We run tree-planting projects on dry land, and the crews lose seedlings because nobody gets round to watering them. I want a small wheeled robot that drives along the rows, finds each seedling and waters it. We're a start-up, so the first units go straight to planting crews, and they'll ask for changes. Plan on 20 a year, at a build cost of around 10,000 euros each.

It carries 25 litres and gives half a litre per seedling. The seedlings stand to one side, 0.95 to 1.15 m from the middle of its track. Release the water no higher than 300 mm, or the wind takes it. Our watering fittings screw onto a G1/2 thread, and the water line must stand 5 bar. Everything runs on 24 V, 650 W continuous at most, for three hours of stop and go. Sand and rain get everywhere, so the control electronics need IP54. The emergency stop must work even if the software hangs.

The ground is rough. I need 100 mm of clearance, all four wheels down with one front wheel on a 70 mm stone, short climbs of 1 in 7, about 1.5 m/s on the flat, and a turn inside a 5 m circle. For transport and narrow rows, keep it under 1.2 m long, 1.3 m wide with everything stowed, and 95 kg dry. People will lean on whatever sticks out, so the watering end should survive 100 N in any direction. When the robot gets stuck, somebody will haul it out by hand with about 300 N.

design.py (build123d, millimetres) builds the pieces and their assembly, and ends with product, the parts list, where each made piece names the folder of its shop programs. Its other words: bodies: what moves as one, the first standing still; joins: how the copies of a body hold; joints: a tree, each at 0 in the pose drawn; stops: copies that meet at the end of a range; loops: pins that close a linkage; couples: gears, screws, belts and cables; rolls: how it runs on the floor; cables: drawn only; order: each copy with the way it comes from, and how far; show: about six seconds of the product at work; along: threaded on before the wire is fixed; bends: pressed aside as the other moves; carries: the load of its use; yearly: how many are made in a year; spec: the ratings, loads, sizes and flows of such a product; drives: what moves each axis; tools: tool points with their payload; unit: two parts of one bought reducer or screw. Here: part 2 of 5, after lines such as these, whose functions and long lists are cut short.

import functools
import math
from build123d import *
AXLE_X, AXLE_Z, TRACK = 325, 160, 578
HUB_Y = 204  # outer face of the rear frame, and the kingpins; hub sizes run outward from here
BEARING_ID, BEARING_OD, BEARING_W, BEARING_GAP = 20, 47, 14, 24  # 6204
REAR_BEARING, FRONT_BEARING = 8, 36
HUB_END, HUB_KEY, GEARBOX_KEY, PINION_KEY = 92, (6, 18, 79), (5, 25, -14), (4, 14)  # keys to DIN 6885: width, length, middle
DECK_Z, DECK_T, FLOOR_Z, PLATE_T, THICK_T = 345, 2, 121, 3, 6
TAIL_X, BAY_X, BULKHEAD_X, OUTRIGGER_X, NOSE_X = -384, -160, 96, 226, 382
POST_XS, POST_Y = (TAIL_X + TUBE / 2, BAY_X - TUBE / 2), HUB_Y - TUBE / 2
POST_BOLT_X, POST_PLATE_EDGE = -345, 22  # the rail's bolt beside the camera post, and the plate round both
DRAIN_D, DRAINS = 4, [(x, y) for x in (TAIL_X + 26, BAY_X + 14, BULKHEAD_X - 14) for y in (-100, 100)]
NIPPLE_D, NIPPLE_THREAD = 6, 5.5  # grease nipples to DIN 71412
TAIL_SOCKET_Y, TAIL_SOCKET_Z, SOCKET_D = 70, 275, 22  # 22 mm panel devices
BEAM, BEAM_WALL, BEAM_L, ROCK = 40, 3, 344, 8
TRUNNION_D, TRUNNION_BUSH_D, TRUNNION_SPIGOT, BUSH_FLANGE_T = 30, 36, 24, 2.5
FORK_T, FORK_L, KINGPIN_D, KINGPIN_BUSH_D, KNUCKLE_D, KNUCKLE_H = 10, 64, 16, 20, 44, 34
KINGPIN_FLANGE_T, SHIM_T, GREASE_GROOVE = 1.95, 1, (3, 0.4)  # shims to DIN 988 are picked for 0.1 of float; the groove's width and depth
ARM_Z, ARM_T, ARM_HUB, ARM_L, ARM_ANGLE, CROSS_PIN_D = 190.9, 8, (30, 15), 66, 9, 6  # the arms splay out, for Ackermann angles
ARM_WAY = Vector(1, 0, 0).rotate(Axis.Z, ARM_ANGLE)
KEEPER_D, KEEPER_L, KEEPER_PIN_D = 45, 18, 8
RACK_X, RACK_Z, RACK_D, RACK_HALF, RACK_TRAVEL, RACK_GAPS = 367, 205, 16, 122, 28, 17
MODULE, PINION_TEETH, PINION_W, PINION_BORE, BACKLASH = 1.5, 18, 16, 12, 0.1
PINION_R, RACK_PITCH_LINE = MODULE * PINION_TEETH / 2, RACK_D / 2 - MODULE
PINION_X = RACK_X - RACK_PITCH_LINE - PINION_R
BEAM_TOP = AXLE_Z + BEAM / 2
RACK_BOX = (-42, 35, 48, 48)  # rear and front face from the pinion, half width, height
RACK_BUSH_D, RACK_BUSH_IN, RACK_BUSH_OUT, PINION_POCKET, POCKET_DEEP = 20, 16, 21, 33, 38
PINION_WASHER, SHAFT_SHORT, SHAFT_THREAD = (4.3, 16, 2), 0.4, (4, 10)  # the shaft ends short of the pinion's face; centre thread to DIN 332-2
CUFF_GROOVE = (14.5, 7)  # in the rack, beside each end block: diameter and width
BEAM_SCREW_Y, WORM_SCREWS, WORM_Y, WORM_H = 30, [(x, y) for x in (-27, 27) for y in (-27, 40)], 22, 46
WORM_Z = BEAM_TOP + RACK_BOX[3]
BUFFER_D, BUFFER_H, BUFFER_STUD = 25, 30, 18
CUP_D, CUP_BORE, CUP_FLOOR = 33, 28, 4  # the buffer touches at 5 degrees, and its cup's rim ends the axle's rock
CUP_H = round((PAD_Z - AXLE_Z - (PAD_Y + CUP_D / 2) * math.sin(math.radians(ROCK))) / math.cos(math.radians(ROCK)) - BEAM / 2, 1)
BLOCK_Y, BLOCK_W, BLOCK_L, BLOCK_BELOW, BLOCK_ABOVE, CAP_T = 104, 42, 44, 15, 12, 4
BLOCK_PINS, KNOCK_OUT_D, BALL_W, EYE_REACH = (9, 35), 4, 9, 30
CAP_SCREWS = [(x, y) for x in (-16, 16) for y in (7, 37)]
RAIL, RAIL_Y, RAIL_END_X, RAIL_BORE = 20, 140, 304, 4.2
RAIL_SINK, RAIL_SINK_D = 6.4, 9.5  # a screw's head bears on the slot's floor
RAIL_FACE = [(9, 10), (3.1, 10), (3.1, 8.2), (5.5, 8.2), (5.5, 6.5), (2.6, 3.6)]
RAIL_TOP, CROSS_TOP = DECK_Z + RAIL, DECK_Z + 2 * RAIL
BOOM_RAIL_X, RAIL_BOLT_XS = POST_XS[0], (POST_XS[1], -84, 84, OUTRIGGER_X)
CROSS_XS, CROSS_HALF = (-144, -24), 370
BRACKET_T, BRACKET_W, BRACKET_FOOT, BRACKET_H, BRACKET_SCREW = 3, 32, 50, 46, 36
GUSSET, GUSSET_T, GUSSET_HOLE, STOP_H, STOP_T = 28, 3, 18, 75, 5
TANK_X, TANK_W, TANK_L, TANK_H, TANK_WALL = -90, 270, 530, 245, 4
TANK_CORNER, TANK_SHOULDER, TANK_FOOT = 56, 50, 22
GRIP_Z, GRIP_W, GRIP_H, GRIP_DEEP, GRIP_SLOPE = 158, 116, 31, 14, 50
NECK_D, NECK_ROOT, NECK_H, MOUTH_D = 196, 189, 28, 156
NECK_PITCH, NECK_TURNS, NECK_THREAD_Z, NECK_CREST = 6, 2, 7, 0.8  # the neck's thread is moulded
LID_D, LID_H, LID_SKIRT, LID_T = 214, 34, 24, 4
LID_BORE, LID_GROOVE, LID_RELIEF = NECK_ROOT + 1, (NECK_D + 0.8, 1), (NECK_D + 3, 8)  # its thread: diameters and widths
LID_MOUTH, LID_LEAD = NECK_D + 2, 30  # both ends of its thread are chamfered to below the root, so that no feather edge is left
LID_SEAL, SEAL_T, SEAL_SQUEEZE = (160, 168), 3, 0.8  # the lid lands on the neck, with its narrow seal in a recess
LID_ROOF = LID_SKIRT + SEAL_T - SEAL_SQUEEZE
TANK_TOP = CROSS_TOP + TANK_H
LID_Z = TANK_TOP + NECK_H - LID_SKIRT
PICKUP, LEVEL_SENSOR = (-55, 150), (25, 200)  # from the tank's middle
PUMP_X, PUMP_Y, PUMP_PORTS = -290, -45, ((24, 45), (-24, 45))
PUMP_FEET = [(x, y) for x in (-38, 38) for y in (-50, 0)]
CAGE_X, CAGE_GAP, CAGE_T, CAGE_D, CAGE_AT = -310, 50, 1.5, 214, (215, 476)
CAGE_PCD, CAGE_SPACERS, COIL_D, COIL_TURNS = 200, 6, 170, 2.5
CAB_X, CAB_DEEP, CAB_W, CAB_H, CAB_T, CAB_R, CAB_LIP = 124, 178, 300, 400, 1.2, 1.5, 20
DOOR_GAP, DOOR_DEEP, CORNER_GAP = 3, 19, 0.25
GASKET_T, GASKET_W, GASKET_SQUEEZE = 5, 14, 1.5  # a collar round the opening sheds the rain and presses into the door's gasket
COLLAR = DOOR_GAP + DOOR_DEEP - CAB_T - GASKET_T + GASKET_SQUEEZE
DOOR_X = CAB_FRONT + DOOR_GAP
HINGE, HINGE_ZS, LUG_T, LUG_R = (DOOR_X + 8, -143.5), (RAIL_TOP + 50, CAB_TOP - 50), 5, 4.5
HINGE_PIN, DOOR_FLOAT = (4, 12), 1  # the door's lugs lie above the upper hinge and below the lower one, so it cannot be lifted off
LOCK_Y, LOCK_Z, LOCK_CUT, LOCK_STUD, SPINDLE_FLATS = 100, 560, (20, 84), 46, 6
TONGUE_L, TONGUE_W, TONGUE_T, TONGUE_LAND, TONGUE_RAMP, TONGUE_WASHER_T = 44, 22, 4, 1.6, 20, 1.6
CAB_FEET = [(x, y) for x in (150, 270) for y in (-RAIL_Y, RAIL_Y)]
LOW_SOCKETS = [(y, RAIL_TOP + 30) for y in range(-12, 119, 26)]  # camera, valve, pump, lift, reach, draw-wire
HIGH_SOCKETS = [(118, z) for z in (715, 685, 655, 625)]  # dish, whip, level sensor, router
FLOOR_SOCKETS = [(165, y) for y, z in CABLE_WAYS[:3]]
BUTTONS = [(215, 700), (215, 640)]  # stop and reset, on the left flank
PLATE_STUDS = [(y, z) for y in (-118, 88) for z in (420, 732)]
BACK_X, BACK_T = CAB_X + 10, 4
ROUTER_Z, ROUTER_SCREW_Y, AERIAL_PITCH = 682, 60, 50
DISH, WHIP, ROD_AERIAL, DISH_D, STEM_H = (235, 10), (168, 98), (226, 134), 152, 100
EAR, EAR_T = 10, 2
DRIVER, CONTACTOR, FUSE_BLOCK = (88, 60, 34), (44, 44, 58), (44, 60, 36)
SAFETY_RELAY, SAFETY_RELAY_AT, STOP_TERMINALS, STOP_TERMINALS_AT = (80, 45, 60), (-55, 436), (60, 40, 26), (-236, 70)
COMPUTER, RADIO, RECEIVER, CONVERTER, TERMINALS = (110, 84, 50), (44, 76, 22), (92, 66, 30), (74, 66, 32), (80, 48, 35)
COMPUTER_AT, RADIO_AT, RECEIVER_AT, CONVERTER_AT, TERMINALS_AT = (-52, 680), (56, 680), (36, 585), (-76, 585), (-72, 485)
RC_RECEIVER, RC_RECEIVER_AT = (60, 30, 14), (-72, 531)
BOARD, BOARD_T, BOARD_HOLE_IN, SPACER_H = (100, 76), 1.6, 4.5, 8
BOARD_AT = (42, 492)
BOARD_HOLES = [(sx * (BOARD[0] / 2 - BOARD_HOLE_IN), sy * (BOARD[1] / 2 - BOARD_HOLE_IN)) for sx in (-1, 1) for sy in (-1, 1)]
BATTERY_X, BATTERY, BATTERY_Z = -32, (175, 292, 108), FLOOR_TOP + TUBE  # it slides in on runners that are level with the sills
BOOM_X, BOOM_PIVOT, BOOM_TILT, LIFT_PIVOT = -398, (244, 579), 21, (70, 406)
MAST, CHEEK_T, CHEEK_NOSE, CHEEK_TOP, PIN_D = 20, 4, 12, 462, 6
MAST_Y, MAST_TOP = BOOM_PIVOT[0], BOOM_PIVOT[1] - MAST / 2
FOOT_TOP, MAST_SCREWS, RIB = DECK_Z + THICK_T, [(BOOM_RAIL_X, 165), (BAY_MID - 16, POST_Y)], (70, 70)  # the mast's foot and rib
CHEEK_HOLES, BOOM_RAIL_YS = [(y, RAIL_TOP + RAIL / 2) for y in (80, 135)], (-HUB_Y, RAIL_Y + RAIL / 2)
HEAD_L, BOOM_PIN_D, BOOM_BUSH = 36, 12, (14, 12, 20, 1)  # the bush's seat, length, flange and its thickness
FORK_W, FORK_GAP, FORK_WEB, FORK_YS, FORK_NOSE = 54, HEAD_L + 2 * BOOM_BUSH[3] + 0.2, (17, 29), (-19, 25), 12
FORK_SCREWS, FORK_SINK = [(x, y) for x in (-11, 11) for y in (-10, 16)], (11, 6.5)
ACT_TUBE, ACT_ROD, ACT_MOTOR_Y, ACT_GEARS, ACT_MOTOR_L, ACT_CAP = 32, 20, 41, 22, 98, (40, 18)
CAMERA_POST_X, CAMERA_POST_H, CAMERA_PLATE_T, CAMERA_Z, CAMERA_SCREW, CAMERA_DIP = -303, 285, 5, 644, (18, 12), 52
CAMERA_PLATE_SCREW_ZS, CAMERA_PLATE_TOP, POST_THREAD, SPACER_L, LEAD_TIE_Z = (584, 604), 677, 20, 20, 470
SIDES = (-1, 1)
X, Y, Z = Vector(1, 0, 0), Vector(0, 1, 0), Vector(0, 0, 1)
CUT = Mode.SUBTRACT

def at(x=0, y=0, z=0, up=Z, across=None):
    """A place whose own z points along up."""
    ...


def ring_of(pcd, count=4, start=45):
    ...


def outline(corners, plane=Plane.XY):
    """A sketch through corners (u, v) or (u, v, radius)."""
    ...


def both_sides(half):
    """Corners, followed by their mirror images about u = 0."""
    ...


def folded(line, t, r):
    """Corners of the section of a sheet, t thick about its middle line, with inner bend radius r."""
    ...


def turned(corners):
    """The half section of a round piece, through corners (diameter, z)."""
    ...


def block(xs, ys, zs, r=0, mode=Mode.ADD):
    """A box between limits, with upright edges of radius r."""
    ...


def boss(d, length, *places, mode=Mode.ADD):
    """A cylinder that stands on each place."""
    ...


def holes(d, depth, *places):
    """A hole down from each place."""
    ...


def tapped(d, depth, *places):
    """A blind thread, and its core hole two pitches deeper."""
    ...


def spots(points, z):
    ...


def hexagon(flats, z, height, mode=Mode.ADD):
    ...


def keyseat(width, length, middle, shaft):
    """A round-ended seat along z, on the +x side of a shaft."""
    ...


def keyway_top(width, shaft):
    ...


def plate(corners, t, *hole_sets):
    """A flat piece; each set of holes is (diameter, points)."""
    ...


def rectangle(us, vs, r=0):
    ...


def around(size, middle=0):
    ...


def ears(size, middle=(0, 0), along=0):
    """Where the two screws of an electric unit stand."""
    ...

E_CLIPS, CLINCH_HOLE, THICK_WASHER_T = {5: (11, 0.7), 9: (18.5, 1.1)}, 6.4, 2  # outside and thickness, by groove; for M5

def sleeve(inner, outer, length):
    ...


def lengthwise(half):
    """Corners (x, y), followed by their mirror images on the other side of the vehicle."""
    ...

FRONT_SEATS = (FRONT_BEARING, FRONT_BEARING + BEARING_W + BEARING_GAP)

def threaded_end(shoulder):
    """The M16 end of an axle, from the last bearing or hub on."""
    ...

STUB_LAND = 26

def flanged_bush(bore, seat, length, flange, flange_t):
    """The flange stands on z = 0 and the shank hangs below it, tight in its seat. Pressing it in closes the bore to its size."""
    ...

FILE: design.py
def make_kingpin_bush():
    """Grease from the fork's nipple runs round its outer groove, and through the cross hole to its inner one."""
    (width, depth), bore = GREASE_GROOVE, KINGPIN_D + 0.03
    low, high = around(width, -FORK_T / 2)
    with BuildPart() as piece:
        add(flanged_bush(bore, KINGPIN_BUSH_D, FORK_T - 0.5, 27, KINGPIN_FLANGE_T))
        revolve(turned(rectangle((KINGPIN_BUSH_D - 2 * depth, KINGPIN_BUSH_D + 1), (low, high))), Axis.Z, mode=CUT)
        holes(KINGPIN_D + 2 * depth, width, at(z=high))
        holes(2, KINGPIN_BUSH_D, at(KINGPIN_BUSH_D / 2, 0, -FORK_T / 2, X))
    return piece.part


def make_rack_bush():
    """Its long nose carries the bellows, whose small cuff is the rack's buffer at the end of its travel."""
    return flanged_bush(RACK_D, RACK_BUSH_D, RACK_BUSH_IN, 23, RACK_BUSH_OUT)


def make_keeper():
    """A collar that is pinned on the trunnion from below."""
    d, bore, length = KEEPER_D, TRUNNION_D + 0.02, KEEPER_L
    with BuildPart() as piece:
        revolve(turned([(bore + 1, 0), (d - 1, 0), (d, 0.5), (d, length - 0.5), (d - 1, length), (bore + 1, length), (bore, length - 0.5),
                        (bore, 0.5)]), Axis.Z)
        holes(KEEPER_PIN_D, d, at(0, d / 2, length / 2, Y))
    return piece.part


CUP_DRAIN = at(CUP_D / 2, 0, CUP_FLOOR + 2.5, X)


def make_stop_cup():
    with BuildPart() as piece:
        revolve(turned([(6.6, 0), (CUP_D - 1, 0), (CUP_D, 0.5), (CUP_D, CUP_H), (CUP_BORE + 1, CUP_H), (CUP_BORE, CUP_H - 0.5), (CUP_BORE, CUP_FLOOR),
                        (6.6, CUP_FLOOR)]), Axis.Z)
        holes(DRAIN_D, 5, CUP_DRAIN)
    return piece.part


def make_buffer():
    with BuildPart() as piece:
        revolve(turned([(0, -BUFFER_STUD), (6, -BUFFER_STUD), (6, 0), (BUFFER_D, 0), (BUFFER_D, BUFFER_H), (0, BUFFER_H)]), Axis.Z)
    return piece.part


FORK_NIPPLE = at(BEAM / 2 - 2, 0, FORK_T / 2, X)


def make_fork_plate(nipple=True):
    with BuildPart() as piece:
        with BuildSketch():
            Circle(BEAM / 2 - 2)
            Rectangle(BEAM - 4, FORK_L, align=(Align.CENTER, Align.MAX))
            Circle(KINGPIN_BUSH_D / 2, mode=CUT)
        extrude(amount=FORK_T)
        if nipple:
            holes(NIPPLE_D, BEAM / 2 - 2, FORK_NIPPLE)
    return piece.part


KNUCKLE_PIN_WAY = Vector(ARM_WAY.X, 0, ARM_WAY.Y)


def make_knuckle():
    """The stub axle; the kingpin passes through its head along y."""
    with BuildPart() as piece:
        revolve(turned([(0, -15), (KNUCKLE_D - 3, -15), (KNUCKLE_D, -13.5), (KNUCKLE_D, 18), (STUB_LAND, 27), (STUB_LAND, FRONT_BEARING),
                        (BEARING_ID, FRONT_BEARING), *threaded_end(FRONT_SEATS[1] + BEARING_W)]), Axis.Z)
        for s in SIDES:
            block(around(KNUCKLE_D), around(10, s * (KNUCKLE_H / 2 + 5)), (-15, 30), mode=CUT)
        holes(KINGPIN_D, KNUCKLE_H, at(0, KNUCKLE_H / 2, 0, Y))
        holes(CROSS_PIN_D, KNUCKLE_D + 4, at(*(KNUCKLE_PIN_WAY * (KNUCKLE_D / 2 + 2)), KNUCKLE_PIN_WAY))
    return piece.part


ARM_PIN_Z = ARM_Z - AXLE_Z + ARM_HUB[1] / 2


def make_kingpin():
    """One spring pin ties it to the knuckle, and another to the arm."""
    d, low, top = KINGPIN_D - 0.02, -BEAM / 2 - FORK_T, ARM_Z - AXLE_Z + ARM_HUB[1] + 1
    with BuildPart() as piece:
        revolve(turned([(0, low), (d - 2, low), (d, low + 1), (d, top - 1), (d - 2, top), (0, top)]), Axis.Z)
        holes(CROSS_PIN_D, KINGPIN_D, at(KINGPIN_D / 2, 0, 0, X), at(0, KINGPIN_D / 2, ARM_PIN_Z, Y))
    return piece.part


def make_steering_arm():
    """Along x, with a tall hub on the kingpin."""
    r, high, tip = ARM_HUB[0] / 2, ARM_HUB[1], X * ARM_L
    normals = [X.rotate(Axis.Z, s * math.degrees(math.acos((r - 9) / ARM_L))) for s in SIDES]
    with BuildPart() as piece:
        with BuildSketch():
            Circle(r)
            with Locations(tip):
                Circle(9)
            Polygon(normals[0] * r, tip + normals[0] * 9, tip + normals[1] * 9, normals[1] * r, align=None)
        extrude(amount=high)
        block((r, ARM_L + r), around(2 * r), (ARM_T, high), mode=CUT)
        holes(KINGPIN_D, high, at(z=high))
        holes(6, ARM_T, at(ARM_L, 0, ARM_T))
        holes(CROSS_PIN_D, 2 * r + 2, at(0, r + 1, high / 2, Y))
    return piece.part


def make_rack_housing():
    """About the pinion, standing on the beam."""
    rear, front, half, high = RACK_BOX
    with BuildPart() as piece:
        block((rear, front), around(2 * half), (0, high), 4)
        holes(RACK_BUSH_D, 2 * half, at(RACK_X - PINION_X, half, RACK_Z - BEAM_TOP, Y))
        holes(PINION_POCKET, POCKET_DEEP, at(z=high))
        tapped(5, 10, *spots(WORM_SCREWS, high))
        tapped(6, 17, *[at(AXLE_X - PINION_X, s * BEAM_SCREW_Y, 0, -Z) for s in SIDES])
    return piece.part


def make_rack():
    """Along z, with its teeth toward -x."""
    d, slope, pitch = RACK_D - 0.05, math.tan(math.radians(20)), math.pi * MODULE
    gap = [(-RACK_PITCH_LINE + depth, pitch / 4 + BACKLASH / 2 - depth * slope) for depth in (-1.2 * MODULE, 1.25 * MODULE)]
    with BuildPart() as piece:
        revolve(turned([(0, -RACK_HALF), (d - 2, -RACK_HALF), (d, 1 - RACK_HALF), (d, RACK_HALF - 1), (d - 2, RACK_HALF), (0, RACK_HALF)]), Axis.Z)
        for s in SIDES:
            revolve(turned(rectangle((CUFF_GROOVE[0], RACK_D), (s * (BLOCK_Y - CUFF_GROOVE[1]), s * BLOCK_Y))), Axis.Z, mode=CUT)
        with BuildSketch(Plane.XZ):
            with GridLocations(0, pitch, 1, RACK_GAPS):
                Polygon(*lengthwise(gap), align=None)
        extrude(amount=RACK_D, both=True, mode=CUT)
        holes(6, RACK_D, *[at(0, RACK_D / 2, s * (BLOCK_Y + BLOCK_PINS[0]), Y) for s in SIDES])
    return piece.part


def pinion_keyway():
    """With round corners, for the quench."""
    return outline(rectangle((0, keyway_top(PINION_KEY[0], PINION_BORE) + 0.2), around(PINION_KEY[0]), 0.5))


def make_pinion():
    base, root, tip = PINION_R * math.cos(math.radians(20)), PINION_R - 1.25 * MODULE, PINION_R + MODULE
    involute = lambda r: math.tan(a := math.acos(min(base / r, 1))) - a
    half = lambda r: (math.pi / 2 - BACKLASH / MODULE) / PINION_TEETH + involute(PINION_R) - involute(r)
    flank = lambda s: [(r * math.cos(half(r)), s * r * math.sin(half(r))) for r in (base + (tip - base) * (k / 5) ** 1.5 for k in range(6))]
    foot = [((root - 0.3) * math.cos(half(base)), s * (root - 0.3) * math.sin(half(base))) for s in SIDES]
    with BuildSketch() as tooth:
        with BuildLine():
            Spline(*flank(-1))
            Spline(*flank(1))
            ThreePointArc(flank(-1)[-1], (tip, 0), flank(1)[-1])
            Polyline(flank(-1)[0], *foot, flank(1)[0])
        make_face()
    with BuildPart() as piece:
        with BuildSketch():
            Circle(root)
            with PolarLocations(0, PINION_TEETH):
                add(tooth.sketch)
        extrude(amount=PINION_W)
        holes(PINION_BORE, PINION_W, at(z=PINION_W))
        extrude(pinion_keyway(), PINION_W, mode=CUT)
    return piece.part


BLOCK_PIN_L = 22


def make_rack_block():
    """On the rack's end, y outward: one pin holds the rack, the other the rod end in its slot."""
    with BuildPart() as piece:
        block(around(BLOCK_W), (0, BLOCK_L), (-BLOCK_BELOW, BLOCK_ABOVE), 3)
        holes(RACK_D, RACK_HALF - BLOCK_Y + 0.5, at(up=-Y))
        block(around(BLOCK_W), (BLOCK_PINS[1] - 11, BLOCK_L), around(BALL_W + 0.2), mode=CUT)
        holes(6, BLOCK_PIN_L + 0.5, *spots([(0, y) for y in BLOCK_PINS], BLOCK_ABOVE))
        holes(5.8, BLOCK_PIN_L + 1.1, *spots([(0, y) for y in BLOCK_PINS], BLOCK_ABOVE))  # drilled past the reamer
        holes(KNOCK_OUT_D, BLOCK_BELOW, *spots([(0, y) for y in BLOCK_PINS], 0))
        tapped(4, 8, *spots(CAP_SCREWS[::2], BLOCK_ABOVE))
        holes(4, BLOCK_ABOVE, *spots(CAP_SCREWS[1::2], BLOCK_ABOVE))
    return piece.part


def make_block_cap():
    return plate(rectangle(around(BLOCK_W + 2), (0, BLOCK_L), 4), CAP_T, (4.5, CAP_SCREWS))


def make_rod_end():
    """Female M6, with its shank along x."""
    with BuildPart() as piece:
        boss(18, 6.75, at(z=-6.75 / 2))
        block((0, 14), around(9), around(6.75))
        revolve(outline([(11, 0), (11, 3), (15, 5), (EYE_REACH - 5, 5), (EYE_REACH - 5, 6.5), (EYE_REACH, 6.5), (EYE_REACH, 0)]), Axis.X)
        Sphere(6.38, mode=CUT)
        holes(6, 14, at(EYE_REACH, 0, 0, X))
    return piece.part


def make_rod_end_ball():
    with BuildPart() as piece:
        Sphere(6.35)
        Box(14, 14, BALL_W, mode=Mode.INTERSECT)
        holes(6, BALL_W, at(z=BALL_W / 2))
    return piece.part


BELLOWS_L, BELLOWS_CUFFS, BELLOWS_FOLDS, TIE_W, TIE_T = BLOCK_Y - RACK_BOX[2], (25, 19), 7, 3.6, 1.2


def make_bellows():
    """A cable tie holds the large cuff on the bush, and the small one sits in the rack's groove. Pulled flat it is 120 long; full lock asks 84."""
    (large, small), flanks, end = BELLOWS_CUFFS, 2 * BELLOWS_FOLDS, BELLOWS_L - 0.5
    folds = [(41 if k % 2 else 27, 7 + k * (BELLOWS_L - 14) / flanks) for k in range(flanks + 1)]
    outer = [(large, 0), (large, 6), *folds, (small, end - 5.5), (small, end)]
    inner = [(22.2, 0), (22.2, 6), *[(d - 3, z) for d, z in folds], (CUFF_GROOVE[0] - 0.2, end - 6.2), (CUFF_GROOVE[0] - 0.2, end)]
    with BuildPart() as piece:
        revolve(turned(outer + inner[::-1]), Axis.Z)
    return piece.part


def make_bush_tie():
    cuff = BELLOWS_CUFFS[0]
    with BuildPart() as piece:
        add(sleeve(cuff - 0.3, cuff - 0.3 + 2 * TIE_T, TIE_W))
        block((cuff / 2 + 0.5, cuff / 2 + 4), around(5), (0, TIE_W))
    return piece.part


# The bought steering gearmotor, about its output shaft
WORM_BACK, STEER_MOTOR_L = -35, 96


def make_worm_gearbox():
    with BuildPart() as piece:
        block((WORM_BACK, 33), (-34, 48), (0, WORM_H), 7)
        boss(PINION_POCKET - 0.1, 2, at(z=-2))
        holes(PINION_BORE + 0.1, WORM_H + 2, at(z=WORM_H))
        holes(36.4, 16.2, at(z=WORM_H / 2 + 8.1))
        holes(5.5, WORM_H, *spots(WORM_SCREWS, WORM_H))
    return piece.part


PINION_MID = RACK_Z - WORM_Z
SHAFT_END = PINION_MID - PINION_W / 2 + SHAFT_SHORT


def make_worm_shaft():
    """The pinion slides onto its key, and an end screw draws it against the shoulder: no press loads the gearbox's bearings."""
    d, end, top = PINION_BORE - 0.02, SHAFT_END, WORM_H - 1
    with BuildPart() as piece:
        revolve(turned([(0, end), (d - 1, end), (d, end + 0.5), (d, top), (0, top)]), Axis.Z)
        boss(36, 16, at(z=WORM_H / 2 - 8))
        boss(PINION_BORE + 4, -PINION_MID - PINION_W / 2 - 2.5, at(z=PINION_MID + PINION_W / 2))
        keyseat(*PINION_KEY, PINION_MID, PINION_BORE)
        tapped(*SHAFT_THREAD, at(z=end, up=-Z))
    return piece.part


def make_steering_motor():
    with BuildPart() as piece:
        block(around(50), around(50), (0, 8), 5)
        revolve(turned([(0, 8), (54, 8), (54, STEER_MOTOR_L - 3), (48, STEER_MOTOR_L), (12, STEER_MOTOR_L), (12, STEER_MOTOR_L + 8),
                        (0, STEER_MOTOR_L + 8)]), Axis.Z)
    return piece.part


def make_steering_encoder():
    with BuildPart() as piece:
        revolve(turned([(0, 0), (38, 0), (38, 20), (34, 22), (0, 22)]), Axis.Z)
        boss(9, 10, at(-16, 0, 12, -X))
    return piece.part


# ================================================================ Rails, posts and tank

RAIL_SECTION = [p for k in range(4) for u, v in both_sides(RAIL_FACE) for p in [[(u, v), (-v, u), (-u, -v), (v, -u)][k]]]


def rail(length, sunk=(), plain=(), under=(), thread=0):
    """Profile along z, centred on its length. Sunk and plain holes enter its +y face, and those under it the -y face. Its foot may be tapped."""
    with BuildPart() as piece:
        extrude(outline(RAIL_SECTION), length / 2, both=True)
        holes(RAIL_BORE, length, at(z=length / 2))
        for d, depth, way, heights in ((RAIL_SINK_D, RAIL_SINK, Y, sunk), (RAIL_SINK_D, RAIL_SINK, -Y, under), (5.5, RAIL, Y, (*sunk, *plain, *under))):
            if heights:
                holes(d, depth, *[at(*(way * (RAIL / 2) + Z * z), way) for z in heights])
        if thread:
            holes(5, thread, at(z=-length / 2, up=-Z))
    return piece.part


RAIL_MID, BOOM_RAIL_MID = (TAIL_X + RAIL_END_X) / 2, sum(BOOM_RAIL_YS) / 2


def make_long_rail():
    sunk, plain = (POST_BOLT_X, *RAIL_BOLT_XS), (BOOM_RAIL_X, *[x for x, y in CAB_FEET[::2]])
    return rail(RAIL_END_X - TAIL_X, *[[x - RAIL_MID for x in xs] for xs in (sunk, plain, [CAMERA_POST_X])])


def make_tank_rail():
    return rail(2 * CROSS_HALF, [-RAIL_Y, RAIL_Y])


def make_boom_rail():
    return rail(BOOM_RAIL_YS[1] - BOOM_RAIL_YS[0], [s * RAIL_Y - BOOM_RAIL_MID for s in SIDES])


def make_camera_post():
    return rail(CAMERA_POST_H, thread=POST_THREAD)


def make_tank_bracket():
    """The heel is the origin, and the foot points along x."""
    t, half = BRACKET_T, BRACKET_W / 2
    with BuildPart() as piece:
        extrude(outline(folded([(BRACKET_FOOT, t / 2), (t / 2, t / 2), (t / 2, BRACKET_H)], t, t), Plane.XZ), half, both=True)
        fillet(piece.edges().filter_by(Axis.X).group_by(Axis.Z)[-1] + piece.edges().filter_by(Axis.Z).group_by(Axis.X)[-1], half - 3)
        pattern = [(0, BRACKET_SCREW), (-8, 18), (8, 18)]
        holes(5.5, t, *[at(u, y, t) for y, u in pattern], *[at(t, y, u, X) for y, u in pattern])
    return piece.part


def make_tank_stop():
    return plate([(-RAIL / 2, 0), (RAIL / 2, 0), (RAIL / 2, STOP_H, 8), (-RAIL / 2, STOP_H, 8)], STOP_T, (5, [(0, GUSSET_HOLE)]))


@functools.cache
def tank_body(wall):
    """The tank's outside, or with a wall the room in it."""
    face = TANK_L / 2 - wall
    with BuildPart() as hollow:  # a hand grip in each end
        slope = math.tan(math.radians(GRIP_SLOPE))
        low, top, deep = GRIP_Z - wall, GRIP_Z + GRIP_H + wall * (math.hypot(1, slope) - slope), face - GRIP_DEEP
        extrude(outline([(face + 20, low), (deep, low), (deep, top - GRIP_DEEP * slope), (face + 20, top + 20 * slope)], Plane.YZ),
                GRIP_W / 2 + wall, both=True)
        fillet(hollow.edges().filter_by(lambda e: e.center().Y < face + 19), 5 + wall)
    with BuildPart() as piece:
        block(around(TANK_W - 2 * wall), around(TANK_L - 2 * wall), (wall, TANK_H - wall), TANK_CORNER - wall)
        fillet(piece.edges().group_by(Axis.Z)[-1], TANK_SHOULDER - wall)
        fillet(piece.edges().group_by(Axis.Z)[0], TANK_FOOT - wall)
        with PolarLocations(0, 2):
            add(hollow.part, mode=CUT)
        fillet([e for f in piece.faces().filter_by(Axis.Y) for w in f.inner_wires() for e in w.edges()], 6 - wall)
        boss(NECK_ROOT - 2 * wall, NECK_H + 20 - wall, at(z=TANK_H - 20))
        fillet(piece.edges().group_by(Axis.Z)[-1], 6 - wall)
        fillet(piece.edges().filter_by(lambda e: abs(math.hypot(*tuple(e @ 0.5)[:2]) + wall - NECK_ROOT / 2) < 0.01 and TANK_H - 10 < (e @ 0.5).Z < TANK_H + 1), 2 + wall)
    return piece.part


def thread_turn(root, crest, width):
    """One right-handed turn of the neck's 60 degree thread, from z = 0 on the +x side; width is that of its crest."""
    foot = width / 2 + (crest - root) / 2 * math.tan(math.radians(30))
    section = turned([(root, -foot), (crest, -width / 2), (crest, width / 2), (root, foot)])
    return sweep(section, Helix(NECK_PITCH, NECK_PITCH, root / 2, mode=Mode.PRIVATE), is_frenet=True, mode=Mode.PRIVATE)


@functools.cache
def tank_form():
    """The tank's outside with the neck's thread, as the mould forms it."""
    turn = thread_turn(NECK_ROOT - 0.6, NECK_D, NECK_CREST)
    with BuildPart() as piece:
        add(tank_body(0))
        with Locations(*[(0, 0, TANK_H + NECK_THREAD_Z + k * NECK_PITCH) for k in range(NECK_TURNS)]):
            add(turn)
    return piece.part


PICKUP_HOLE = 18  # for both grommets


def make_tank():
    with BuildPart() as piece:
        add(tank_form())
        add(tank_body(TANK_WALL), mode=CUT)
        holes(MOUTH_D, 2 * TANK_WALL, at(z=TANK_H + NECK_H))
        holes(PICKUP_HOLE, 2 * TANK_WALL, *spots([PICKUP, LEVEL_SENSOR], TANK_H))
    return piece.part


LID_THREAD_Z = TANK_TOP + NECK_THREAD_Z - LID_Z + 0.25  # the seal lifts the lid against the lower flanks of the neck's thread


def lid_lead(d):
    """The height of the chamfer from the lid's bore out to diameter d."""
    return (d - LID_BORE) / 2 * math.tan(math.radians(LID_LEAD))


def make_lid(threaded=True):
    top, recess, relief = LID_ROOF + LID_T, LID_SEAL[1] - 0.4, LID_SKIRT - LID_RELIEF[1]
    with BuildPart() as piece:
        revolve(turned([(LID_MOUTH, 0), (LID_D - 2, 0), (LID_D, 1), (LID_D, LID_H - 3), (LID_D - 6, LID_H), (LID_D - 26, LID_H), (LID_D - 34, top), (0, top),
                        (0, LID_ROOF), (recess, LID_ROOF), (recess, LID_SKIRT), (LID_RELIEF[0], LID_SKIRT), (LID_RELIEF[0], relief),
                        (LID_BORE, relief - lid_lead(LID_RELIEF[0])), (LID_BORE, lid_lead(LID_MOUTH))]), Axis.Z)
        if threaded:
            with Locations(*[(0, 0, LID_THREAD_Z + k * NECK_PITCH) for k in range(-1, NECK_TURNS + 1)]):
                add(thread_turn(LID_BORE - 0.6, *LID_GROOVE), mode=CUT)
        holes(2, LID_T, at(-60, 0, top))  # vent
    return piece.part


def make_lid_seal():
    """Closed-cell sponge, narrow and soft enough to shut by hand."""
    return sleeve(*LID_SEAL, SEAL_T)


LEVEL_HEAD = 16


def make_level_sensor():
    """A probe that is pushed through a grommet in the tank's top."""
    with BuildPart() as piece:
        revolve(turned([(0, 25 - TANK_H), (12, 25 - TANK_H), (12, 3), (26, 3), (26, LEVEL_HEAD, 4), (0, LEVEL_HEAD)]), Axis.Z)
    return piece.part


def make_grommet():
    with BuildPart() as piece:
        revolve(turned([(11.6, -TANK_WALL - 3), (PICKUP_HOLE, -TANK_WALL - 3), (PICKUP_HOLE + 1.5, -TANK_WALL), (PICKUP_HOLE + 0.4, -TANK_WALL),
                        (PICKUP_HOLE + 0.4, 0), (25, 0), (25, 3), (11.6, 3)]), Axis.Z)
    return piece.part


PICKUP_ELBOW, TAIL_L = 14, 26


def hose_tail(place):
    """A tail, and the nut that clamps a 16 mm hose on it; the hose ends TAIL_L out."""
    boss(12, TAIL_L - 5, place * at(z=5))
    boss(21, 18, place * at(z=TAIL_L - 4))
    boss(16.2, 14, place * at(z=TAIL_L), mode=CUT)
    boss(9, TAIL_L, place, mode=CUT)


def make_dip_tube():
    with BuildPart() as piece:
        boss(12, TANK_H - 4, at(z=12 - TANK_H))
        boss(17, PICKUP_ELBOW + 6, at(z=3))
        hose_tail(at(z=PICKUP_ELBOW, up=-X))
        holes(9, TANK_H + PICKUP_ELBOW, at(z=PICKUP_ELBOW + 4.5))
    return piece.part


PORT_Z, PORT_THREAD, FITTING_H = 70, (16.66, 1.337), 42  # G3/8 ports of pump, strainer and valve
HOSE_TAIL = at(z=FITTING_H - 10, up=Y)


def make_pump():
    with BuildPart() as piece:
        block(around(92), (-60, 10), (0, 5), 6)
        block(around(30), (-56, 6), (0, 16))
        boss(56, 96, at(0, -75, 37, Y))
        extrude(outline(rectangle(around(72), (6, 68), 12), Plane.XZ.offset(-65)), 46)
        extrude(outline(rectangle(around(36), (20, 56), 4), Plane.XZ.offset(-88)), 24)  # pressure switch
        holes(4.5, 5, *spots(PUMP_FEET, 5))
        boss(22, 12, *spots(PUMP_PORTS, PORT_Z - 12))
        boss(PORT_THREAD[0], 10, *spots(PUMP_PORTS, PORT_Z))
        holes(10, 30, *spots(PUMP_PORTS, PORT_Z + 10))
        holes(9, 2 * PUMP_PORTS[0][0], at(*PUMP_PORTS[0], PORT_Z - 16, X))  # the way through its chambers
    return piece.part


def fitting():
    """A G3/8 swivel nut below, and a hose tail along y."""
    revolve(turned([(PORT_THREAD[0], 0), (24, 0), (24, FITTING_H), (0, FITTING_H), (0, FITTING_H - 3), (9, FITTING_H - 3), (9, 11),
                    (PORT_THREAD[0], 11)]), Axis.Z)
    hose_tail(HOSE_TAIL)


def make_strainer():
    with BuildPart() as piece:
        fitting()
        boss(30, 34, at(0, -9, 27, -Y))
    return piece.part


def make_valve():
    with BuildPart() as piece:
        fitting()
        boss(16, 8, at(0, -9, 27, -Y))
        block(around(28), (-48, -16), (12, 42), 4)
    return piece.part


CAGE_HOLES = [(CAGE_AT[0] + u, CAGE_AT[1] + v) for u, v in ring_of(CAGE_PCD, CAGE_SPACERS, 30)]


def make_cage_plate():
    """A disc with a foot that stands on the left rail."""
    near, far = around(RAIL + 6, RAIL_Y)
    with BuildPart() as piece:
        with BuildSketch():
            with Locations(CAGE_AT):
                Circle(CAGE_D / 2)
            Polygon((near, RAIL_TOP), (far, RAIL_TOP), (far + 25, RAIL_TOP + 25), (near, CAGE_AT[1]), align=None)
        extrude(amount=CAGE_T)
        holes(4.5, CAGE_T, *spots(CAGE_HOLES, CAGE_T))
        holes(5.5, CAGE_T, at(RAIL_Y, RAIL_TOP + GUSSET_HOLE, CAGE_T))
    return piece.part


def make_cage_spacer():
    with BuildPart() as piece:
        boss(8, CAGE_GAP)
        holes(4, 10, at(z=CAGE_GAP), at(up=-Z))
    return piece.part


# The bought transmitter: its head points to -x.
TX_H, TX_STICKS, TX_SCREEN = 48, [(-32, s * 50) for s in SIDES], ((10, 60), around(92))
TX_OUTLINE = lengthwise([(-72, 40, 30), (-52, 89, 20), (68, 84, 16)])


def make_transmitter():
    with BuildPart() as piece:
        extrude(outline(TX_OUTLINE), TX_H)
        fillet(piece.edges().group_by(Axis.Z)[-1], 7)
        fillet(piece.edges().group_by(Axis.Z)[0], 4)
        face = outline(TX_OUTLINE, Plane.XY.offset(TX_H))
        extrude(offset(face, -8, mode=Mode.PRIVATE) - offset(face, -9, mode=Mode.PRIVATE), -0.8, mode=CUT)  # the face plate's seam
        waist = outline(TX_OUTLINE, Plane.XY.offset(TX_H / 2 - 9))
        extrude(offset(waist, 1, mode=Mode.PRIVATE) - offset(waist, -0.6, mode=Mode.PRIVATE), 0.8, mode=CUT)  # the case's seam
        holes(48, 10, *spots(TX_STICKS, TX_H))
        for s in SIDES:  # trim rockers
            block(around(5, -1), around(18, s * 58), (TX_H, TX_H + 1.5), 2)
            block(around(18, -42), around(5, s * 18), (TX_H, TX_H + 1.5), 2)
        block(*TX_SCREEN, (TX_H - 2, TX_H), 2, CUT)
        boss(16, 1.5, *spots([(46, s * 65) for s in SIDES], TX_H))
        boss(9, 4, at(-22, 0, TX_H))
        for y in (-66, -46, 46, 66):
            lean = at(-78 + abs(y) * 0.36, y, TX_H - 12, Vector(-0.7, 0, 0.7), Y)
            boss(8, 14, lean)
            boss(3, 36, lean)
        block((64, 70), around(10, -14), around(6, TX_H / 2), mode=CUT)
        block((66, 70), around(26, 38), around(12, TX_H / 2), mode=CUT)
        for s in SIDES:
            extrude(transmitter_grip(s), 12, mode=CUT)
    return piece.part


def transmitter_grip(s):
    wall = Plane((8, s * 83.5, TX_H / 2 - 2), x_dir=(1, -s / 24, 0), z_dir=(1 / 24, s, 0))
    return outline(rectangle(around(92), around(32), 8), wall)


def make_transmitter_grips(s):
    with BuildPart() as piece:
        extrude(transmitter_grip(s), 4.5)
    return piece.part


def make_gimbal():
    with BuildPart() as piece:
        revolve(turned([(0, 0), (48, 0), (48, 10), (44, 10), (36, 3), (22, 3), (12, 9), (4, 10), (4, 20), (9, 21), (9, 30), (0, 30)]), Axis.Z)
    return piece.part


def make_screen():
    return plate(rectangle(*TX_SCREEN, 2), 1.6)


# ================================================================ Cabinet: x from its back wall, z from its floor

END_LIP = CAB_W / 2 - CAB_LIP + CAB_T + CAB_R + 1


def make_cabinet_shell():
    t, half, edge = CAB_T, CAB_T / 2, CAB_W / 2 - CAB_LIP
    wall = lengthwise([(CAB_DEEP + COLLAR, edge + half), (CAB_DEEP - half, edge + half), (CAB_DEEP - half, CAB_W / 2 - half), (half, CAB_W / 2 - half)])
    back = lambda points: [at(t, y, z - RAIL_TOP, X) for y, z in points]
    with BuildPart() as piece:
        extrude(outline(folded(wall, t, CAB_R), Plane.XY.offset(t)), CAB_H - 2 * t)
        for zs in ((0, CAB_LIP + 0.25), (CAB_H - CAB_LIP - 0.25, CAB_H)):  # here the collars of floor and roof take over
            block((CAB_DEEP / 2, CAB_DEEP + COLLAR), around(2 * (END_LIP + 0.5)), zs, mode=CUT)
        holes(12.3, t, *back(LOW_SOCKETS + HIGH_SOCKETS))
        holes(7.1, t, *back(PLATE_STUDS))
        holes(4.5, t, *back([(s * ROUTER_SCREW_Y, ROUTER_Z) for s in SIDES]))
        holes(SOCKET_D + 0.4, t, *[at(x - CAB_X, CAB_W / 2, z - RAIL_TOP, Y) for x, z in BUTTONS])
    return piece.part


def cabinet_end(*hole_sets):
    """A floor or roof, with a lip and collar between those of the shell; the seam fills the reliefs between them."""
    t, lip, collar = CAB_T, END_LIP, CAB_LIP - CAB_T / 2
    relief = CAB_DEEP - t - CAB_R - 1.5
    with BuildPart() as piece:
        extrude(outline(lengthwise([(0, CAB_W / 2, t + CAB_R), (CAB_DEEP, CAB_W / 2, t + CAB_R), (CAB_DEEP, lip + 1.5), (relief, lip + 1.5)])), t)
        line = [(relief, t / 2), (CAB_DEEP - t / 2, t / 2), (CAB_DEEP - t / 2, collar), (CAB_DEEP + COLLAR, collar)]
        extrude(outline(folded(line, t, CAB_R), Plane.XZ), lip, both=True)
        for d, points in hole_sets:
            holes(d, t, *spots([(x - CAB_X, y) for x, y in points], t))
    return piece.part


def make_cabinet_floor():
    return cabinet_end((CLINCH_HOLE, CAB_FEET), (12.3, FLOOR_SOCKETS))


def make_cabinet_roof():
    return cabinet_end((6.5, [(ROD_AERIAL[0], -ROD_AERIAL[1])]))

def make_door():
    """A pan about its middle; the face is z = 0, and the flanges rise toward the cabinet."""
    # The corners are welded shut when the lugs go in; they are drawn as they leave the brake
    t, bend = CAB_T, CAB_T + CAB_R
    with BuildPart() as piece:
        for plane, span, length in ((Plane.XZ, CAB_W, CAB_H), (Plane.YZ, CAB_H, CAB_W)):
            pan = both_sides([(span / 2 - t / 2, DOOR_DEEP), (span / 2 - t / 2, t / 2)])
            extrude(outline(folded(pan, t, CAB_R), plane), length / 2 - bend, both=True)
            for s in SIDES:
                flange = rectangle(around(t, s * (span - t) / 2), (bend + 0.6, DOOR_DEEP))
                extrude(outline(flange, plane), length / 2 - t - CORNER_GAP, both=True)
        block(around(LOCK_CUT[0], -LOCK_Y), around(LOCK_CUT[1], LOCK_Z - RAIL_TOP - CAB_H / 2), (0, t), 3, CUT)
        holes(3.4, t, *spots([(-LOCK_Y, LOCK_Z - RAIL_TOP - CAB_H / 2 + s * LOCK_STUD) for s in SIDES], t))
    return piece.part


def make_door_gasket():
    """Stuck inside the door's face; the collar lands on its middle."""
    with BuildPart() as piece:
        for s, mode in ((1, Mode.ADD), (-1, CUT)):
            grow = CAB_T - 2 * CAB_LIP + s * GASKET_W
            block(around(CAB_W + grow), around(CAB_H + grow), (0, GASKET_T), 3, mode)
    return piece.part


def make_hinge_lug():
    """About the hinge pin: an ear on the cabinet's collar."""
    r, collar = LUG_R, CAB_LIP - CAB_T - CAB_W / 2 - HINGE[1]
    return plate([(r, -r, r - 0.5), (r, collar), (-r, collar), (-r, -r, r - 0.5)], LUG_T, (HINGE_PIN[0] + 0.3, [(0, 0)]))


def make_door_lug():
    face, side = DOOR_DEEP - CAB_T - (HINGE[0] - DOOR_X), -CAB_W / 2 + CAB_T - HINGE[1]
    return plate([(face, side + 2), (face, 5), (-5, 5, 4), (-5, side), (face - 2, side)], LUG_T, (HINGE_PIN[0], [(0, 0)]))


LOCK_DEEP = DOOR_DEEP + DOOR_GAP + CAB_T


def make_lock():
    """A flush swing-handle lock; z = 0 is the door's face."""
    with BuildPart() as piece:
        block(around(LOCK_CUT[0] + 8), around(LOCK_CUT[1] + 16), (0, 4), 12)
        block(around(LOCK_CUT[0] - 0.2), around(LOCK_CUT[1] - 0.2), (-16, 0), 3)
        block(around(17), around(80), (1.5, 4), 7, CUT)
        holes(8.1, 22, at(z=4))
        boss(3, 6, *spots([(0, s * LOCK_STUD) for s in SIDES], -6))
    return piece.part


def make_lock_cam():
    """Handle and spindle, with two flats for the tongue."""
    with BuildPart() as piece:
        block(around(14), (-36, 8), (4.2, 7), 5)
        boss(8, LOCK_DEEP + 7.5, at(z=-LOCK_DEEP - 2.5))
        boss(13, LOCK_DEEP - 16.1, at(z=-LOCK_DEEP))
        for s in SIDES:
            block(around(8), around(2, s * (SPINDLE_FLATS / 2 + 1)), (-LOCK_DEEP - 3, -LOCK_DEEP), mode=CUT)
        holes(4, 10, at(z=-LOCK_DEEP - 2.5, up=-Z))
    return piece.part


def make_lock_tongue(ramps=True):
    """It lies behind the cabinet's lip."""
    with BuildPart() as piece:
        block((-9, TONGUE_L), around(TONGUE_W), (0, TONGUE_T), 5)
        with BuildSketch():
            Circle(4.1)
            Rectangle(10, SPINDLE_FLATS + 0.2, mode=Mode.INTERSECT)
        extrude(amount=TONGUE_T, mode=CUT)
        run = (TONGUE_T - TONGUE_LAND) / math.tan(math.radians(TONGUE_RAMP))
        for plane, s, edge in ((Plane.YZ, -1, TONGUE_W / 2), (Plane.YZ, 1, TONGUE_W / 2), (Plane.XZ, 1, TONGUE_L)) if ramps else ():  # they draw the door in
            extrude(outline([(s * edge, TONGUE_LAND), (s * edge, TONGUE_T), (s * (edge - run), TONGUE_T)], plane), CAB_W, both=True, mode=CUT)
    return piece.part


CABINET_UNITS = ((COMPUTER, COMPUTER_AT), (RADIO, RADIO_AT), (RECEIVER, RECEIVER_AT), (CONVERTER, CONVERTER_AT), (TERMINALS, TERMINALS_AT),
                 (RC_RECEIVER, RC_RECEIVER_AT), (SAFETY_RELAY, SAFETY_RELAY_AT))
PLATE_SCREWS = [p for size, middle in CABINET_UNITS for p in ears(size, middle)]
CABINET_SPACERS = [(BOARD_AT[0] + u, BOARD_AT[1] + v) for u, v in BOARD_HOLES]


def make_back_plate():
    (left, low), (right, high) = PLATE_STUDS[0], PLATE_STUDS[-1]
    return plate(rectangle((left - 10, right + 10), (low - 10, high + 10), 4), BACK_T, (4.5, PLATE_STUDS), (3, PLATE_SCREWS + CABINET_SPACERS))


def make_board():
    return plate(rectangle(around(BOARD[0]), around(BOARD[1]), 2), BOARD_T, (3.2, BOARD_HOLES))


SOCKET_H, SOCKET_PITCH = 8, 14  # keyed sockets


def socket_of(k, count, size):
    """The middle of a unit's k-th socket: they stand in rows of three on its top."""
    rows = (count + 2) // 3
    return (k % 3 - (min(count, 3) - 1) / 2) * max(SOCKET_PITCH, size[0] / 4), (k // 3 - (rows - 1) / 2) * SOCKET_PITCH


UNITS = {"Motor driver": (DRIVER, 6, 10), "Contactor": (CONTACTOR, 5, 0), "Fuse block": (FUSE_BLOCK, 5, 0), "Computer": (COMPUTER, 7, 13),
         "Radio": (RADIO, 3, 0), "RTK receiver": (RECEIVER, 4, 0), "Converter": (CONVERTER, 4, 8), "Terminal block": (TERMINALS, 4, 0),
         "RC receiver": (RC_RECEIVER, 2, 0), "Safety relay": (SAFETY_RELAY, 5, 0), "Stop terminals": (STOP_TERMINALS, 5, 0)}  # size, sockets, cooling fins


def unit(name):
    """A bought electric unit, with two fixing ears and its sockets."""
    size, sockets, fins = UNITS[name]
    length, width, high = size
    with BuildPart() as piece:
        block(around(length), around(width), (0, high), 3)
        block(around(length + 2 * EAR), around(min(width - 10, 30)), (0, EAR_T), 3)
        holes(3.4, EAR_T, *spots(ears(size), EAR_T))
        for k in range(sockets):
            x, y = socket_of(k, sockets, size)
            block(around(11, x), around(11, y), (high, high + SOCKET_H))
        for k in range(fins):
            for s in SIDES:
                block(around(3, (k - (fins - 1) / 2) * 7), around(12, s * width / 2), (4, high), mode=CUT)
    return piece.part


BATTERY_SOCKETS = [(-40, -110), (20, -110)]  # output and charging, at the handle's end


def make_battery():
    with BuildPart() as piece:
        block(around(BATTERY[0]), around(BATTERY[1]), (0, BATTERY[2]), 8)
        fillet(piece.edges().group_by(Axis.Z)[-1], 4)
        for x, y in BATTERY_SOCKETS:
            block(around(14, x), around(24, y), (BATTERY[2], BATTERY[2] + SOCKET_H), 2)
        end, grip = -BATTERY[1] / 2, (BATTERY[2] - 28, BATTERY[2] - 14)
        block(around(120), (end - 34, end + 8), grip, 8)  # handle
        block(around(100), (end - 26, end), grip, 4, CUT)
    return piece.part


DEVICE_DEEP = 34


def panel_device(head):
    """A 22 mm panel device with the given head; z = 0 is the panel's face."""
    with BuildPart() as piece:
        revolve(turned([(0, -DEVICE_DEEP), (18, -DEVICE_DEEP), (18, -12), (SOCKET_D, -12), (SOCKET_D, 0), *head]), Axis.Z)
    return piece.part


def make_stop_button():
    return panel_device([(30, 0), (30, 8), (20, 8), (20, 16), (40, 18), (40, 24), (28, 29), (0, 30)])


def make_reset_button():
    return panel_device([(29, 0), (29, 9), (24, 9), (24, 8), (22, 8), (22, 11), (0, 11)])


SOCKET_NOSE, SOCKET_BACK, PLUG_ENDS = (4, 14), 12, (5, 39)  # M12 connectors


def make_socket():
    """z = 0 is the wall's outer face; a seal lies under its hexagon."""
    with BuildPart() as piece:
        revolve(turned([(0, -SOCKET_BACK), (10, -SOCKET_BACK), (12, 1 - SOCKET_BACK), (12, SOCKET_NOSE[1] - 0.6), (10.8, SOCKET_NOSE[1]),
                        (0, SOCKET_NOSE[1])]), Axis.Z)
        hexagon(17, 0, SOCKET_NOSE[0])
    return piece.part


def make_plug():
    start, end = PLUG_ENDS
    with BuildPart() as piece:
        revolve(turned([(12, start), (15, start), (15, 18), (13, 18), (14, 20), (14, end - 10), (9, end), (0, end), (0, SOCKET_NOSE[1]),
                        (12, SOCKET_NOSE[1])]), Axis.Z)
    return piece.part


def make_main_switch():
    with BuildPart() as piece:
        add(panel_device([(44, 0), (44, 5), (26, 7), (26, 12), (0, 12)]))
        block(around(8), around(40), (10, 24), 3)
    return piece.part


def make_charging_socket():
    return panel_device([(30, 0), (30, 3), (26, 3), (26, 12), (23, 14), (0, 14)])


ROUTER = (190, 125, 38)  # the case under the four aerials


def make_router():
    """z points away from the cabinet's back wall, and y is up."""
    with BuildPart() as piece:
        block(around(ROUTER[0]), around(ROUTER[1]), (0, ROUTER[2]), 10)
        holes(4, 9, *[at(s * ROUTER_SCREW_Y, 0, 0, -Z) for s in SIDES])
        for k in range(4):
            x = (k - 1.5) * AERIAL_PITCH
            boss(9, 16, at(x, ROUTER[1] / 2, ROUTER[2] - 8, Y))
            extrude(outline(rectangle(around(17, x), around(8, ROUTER[2] - 8), 3), Plane.XZ.offset(-ROUTER[1] / 2 - 12)), -117)
        boss(12, 8, at(-60, -ROUTER[1] / 2, 20, -Y))
    return piece.part


def make_dish_foot():
    with BuildPart() as piece:
        revolve(turned([(0, 0), (90, 0), (90, 8, 3), (60, 12), (10, 12), (10, 2), (0, 2)]), Axis.Z)
    return piece.part


DISH_STUD = (15.88, 2.309)  # 5/8-11 survey stud
STEM_D = 19


def make_dish_stem():
    d = DISH_STUD[0]
    top = STEM_H - 12
    with BuildPart() as piece:
        revolve(turned([(0, -9), (8, -9), (10, -8), (10, -3.5), (8, -2.5), (8, 0), (STEM_D - 1, 0), (STEM_D, 0.5), (STEM_D, top - 0.5),
                        (STEM_D - 1, top), (12.6, top), (12.6, top + 4), (d, top + 5.8), (d, top + 15.5), (12.6, top + 17), (0, top + 17)]), Axis.Z)
    return piece.part


def make_dish():
    with BuildPart() as piece:
        with BuildSketch(Plane.XZ):
            with BuildLine():
                rim = DISH_D / 2
                Polyline((0, 38), (0, 19), (DISH_STUD[0] / 2, 19), (DISH_STUD[0] / 2, 0), (16, 0), (20, 10), (rim - 6, 16), (rim, 19), (rim, 23))
                Spline((rim, 23), (rim - 8, 28), (rim / 2, 35), (0, 38), tangents=((-0.3, 1), (-1, 0)))
            make_face()
        revolve(axis=Axis.Z)
        boss(11, 18, at(0, 16, 6, Y))  # TNC socket
    return piece.part


def make_dish_rim():
    """The rubber bumper on the joint of the dish's two shells."""
    with BuildPart() as piece:
        revolve(turned([(DISH_D, 19), (DISH_D + 4, 18, 1), (DISH_D + 4, 23, 1), (DISH_D, 23)]), Axis.Z)
    return piece.part


def make_rod_aerial():
    """A bulkhead socket, and a knuckle with the rod folded forward."""
    with BuildPart() as piece:
        revolve(turned([(0, -8), (6, -8), (6, 0), (13, 0), (13, 22, 4), (0, 22)]), Axis.Z)
        revolve(outline([(0, 0), (0, 4.5), (82, 3.5), (88, 4), (88, 0)], Plane.XY.offset(15)), Axis((0, 0, 15), X))
    return piece.part


def make_whip_base():
    with BuildPart() as piece:
        revolve(turned([(0, 0), (72, 0), (72, 8, 2), (62, 10), (62, 14, 1.5), (44, 15), (44, 13.5), (40, 13.5), (40, 15), (8, 15), (8, 4), (0, 4)]), Axis.Z)
    return piece.part


def make_whip():
    with BuildPart() as piece:
        revolve(turned([(0, -9), (8, -9), (8, 0), (26, 0), (24, 28), (12, 40), (8, 56), (2.5, 60), (2.5, 428), (5, 429), (5, 440), (0, 442)]), Axis.Z)
    return piece.part


# ================================================================ Boom, lance and camera

def make_mast():
    """Solid, for the twist of a push across the boom."""
    with BuildPart() as piece:
        block(around(MAST), around(MAST), around(MAST_TOP - FOOT_TOP))
    return piece.part


def make_mast_head():
    """Across the mast's top, with the seats of the boom's bushes."""
    with BuildPart() as piece:
        block(around(MAST), around(MAST), around(HEAD_L))
        holes(BOOM_BUSH[0], HEAD_L, at(z=HEAD_L / 2))
    return piece.part


def make_boom_bush():
    seat, length, flange, t = BOOM_BUSH
    d, bore = seat + 0.04, BOOM_PIN_D + 0.04
    with BuildPart() as piece:
        revolve(turned([(bore, t - length), (d - 0.8, t - length), (d, t + 0.8 - length), (d, 0), (flange, 0), (flange, t), (bore + 0.8, t),
                        (bore, t - 0.4)]), Axis.Z)
    return piece.part


def make_mast_cheek():
    """In the boom's plane: an arm from the mast, along the boom rail, to the lift actuator's pin."""
    (y0, z0), nose, (near, far), low, heel = LIFT_PIVOT, CHEEK_NOSE, around(MAST - 6, MAST_Y), RAIL_TOP + 1, BOOM_RAIL_YS[1] + 8
    arm = [(near, CHEEK_TOP, 5), (y0 + 80, z0 + nose, 20), (y0 - nose, z0 + nose, nose - 1), (y0 - nose, low, 3), (heel, low, 3)]
    return plate([(heel, FOOT_TOP), (far, FOOT_TOP), (far, CHEEK_TOP, 3), *arm], CHEEK_T, (5.5, CHEEK_HOLES), (PIN_D, [LIFT_PIVOT]))


PIN_GRIP = MAST + 2 * CHEEK_T


def make_mast_foot():
    """It lies on the frame's corner, with one screw in each tube."""
    (rear, front), inner, outer, toe = around(PIN_GRIP + 8, BOOM_X), MAST_SCREWS[0][1] - 11, MAST_Y + MAST / 2 + 4, MAST_SCREWS[1][0] + 10
    corners = [(rear, inner, 3), (BOOM_RAIL_X + 14, inner, 3), (BOOM_RAIL_X + 44, POST_Y - 12, 10), (toe, POST_Y - 12, 3), (toe, HUB_Y, 3),
               (BOOM_RAIL_X + 24, HUB_Y, 10), (front, outer, 3), (rear, outer, 3)]
    return plate(corners, THICK_T, (5.5, MAST_SCREWS))


def make_mast_rib():
    return plate([(0, 0), (RIB[0], 0), (RIB[0], 6), (6, RIB[1]), (0, RIB[1])], CHEEK_T)


def pin_groove(grip, clip):
    return -grip - 0.2 - E_CLIPS[clip][1] - 0.1, -grip - 0.2


def headed_pin(size, grip, clip):
    """The head stands on z = 0; beyond the grip lies the groove for an E-clip."""
    d, head, (low, high) = size - 0.05, size + 4, pin_groove(grip, clip)
    end = low - size / 3
    with BuildPart() as piece:
        revolve(turned([(0, 2), (head - 1, 2), (head, 1.5), (head, 0), (d, 0), (d, high), (clip, high), (clip, low), (d, low), (d, end + 0.5),
                        (d - 1, end), (0, end)]), Axis.Z)
    return piece.part


def make_clevis_pin():
    return headed_pin(PIN_D, PIN_GRIP, 5)


def make_boom_pin():
    return headed_pin(BOOM_PIN_D, FORK_W, 9)


def fork_outline():
    (near, far), (low, high), r = FORK_WEB, FORK_YS, FORK_NOSE
    return outline([(low, far), (low, near - 4, 8), (-r, -r, r - 2), (r, -r, r - 2), (high, near - 4, 8), (high, far)], Plane.YZ.offset(-FORK_W / 2))


def make_boom_fork():
    """Screwed to the reach actuator's rear face."""
    near, far = FORK_WEB
    with BuildPart() as piece:
        extrude(fork_outline(), FORK_W, X)
        block(around(FORK_GAP), FORK_YS, (-FORK_NOSE, near), mode=CUT)
        holes(BOOM_PIN_D, FORK_W, at(FORK_W / 2, 0, 0, X))
        holes(6.6, far - near, *spots(FORK_SCREWS, far))
        holes(*FORK_SINK, *[at(x, y, near, -Z) for x, y in FORK_SCREWS])
    return piece.part


def actuator_case(base, end, stroke):
    """Gearbox with its cover, motor with its end shield, tube and front cap. The rod's piston stops at both ends of the bore."""
    top, (cap, cap_l) = base + ACT_GEARS, ACT_CAP
    tip, gears = top + ACT_MOTOR_L, (-19, ACT_MOTOR_Y + 20)
    block(around(40), gears, (base, base + 13), 16)
    block(around(38.8), (gears[0] + 0.6, gears[1] - 0.6), (base + 13, base + 14), 15.4)
    block(around(40), gears, (base + 14, top), 16)
    block(around(ACT_TUBE), around(ACT_TUBE), (top, end), 12)
    block(around(cap), around(cap), (end - cap_l, end), 16)
    motor = [(0, top), (18.5, top), (18.5, tip - 9), (17.8, tip - 9), (17.8, tip - 8), (18.5, tip - 8), (18.5, tip - 2), (17, tip), (7, tip), (6, tip + 2),
             (0, tip + 2)]
    revolve(outline([(ACT_MOTOR_Y + r, z) for r, z in motor], Plane.YZ), Axis((0, ACT_MOTOR_Y, 0), Z))
    boss(8, 6, at(20, ACT_MOTOR_Y - 10, base + 7, X))  # cable outlet
    holes(ACT_ROD + 0.1, end - top - 1, at(z=end))
    holes(ACT_ROD + 4.2, stroke + PISTON_L, at(z=top + 1 + stroke + PISTON_L))


PISTON_L = 20
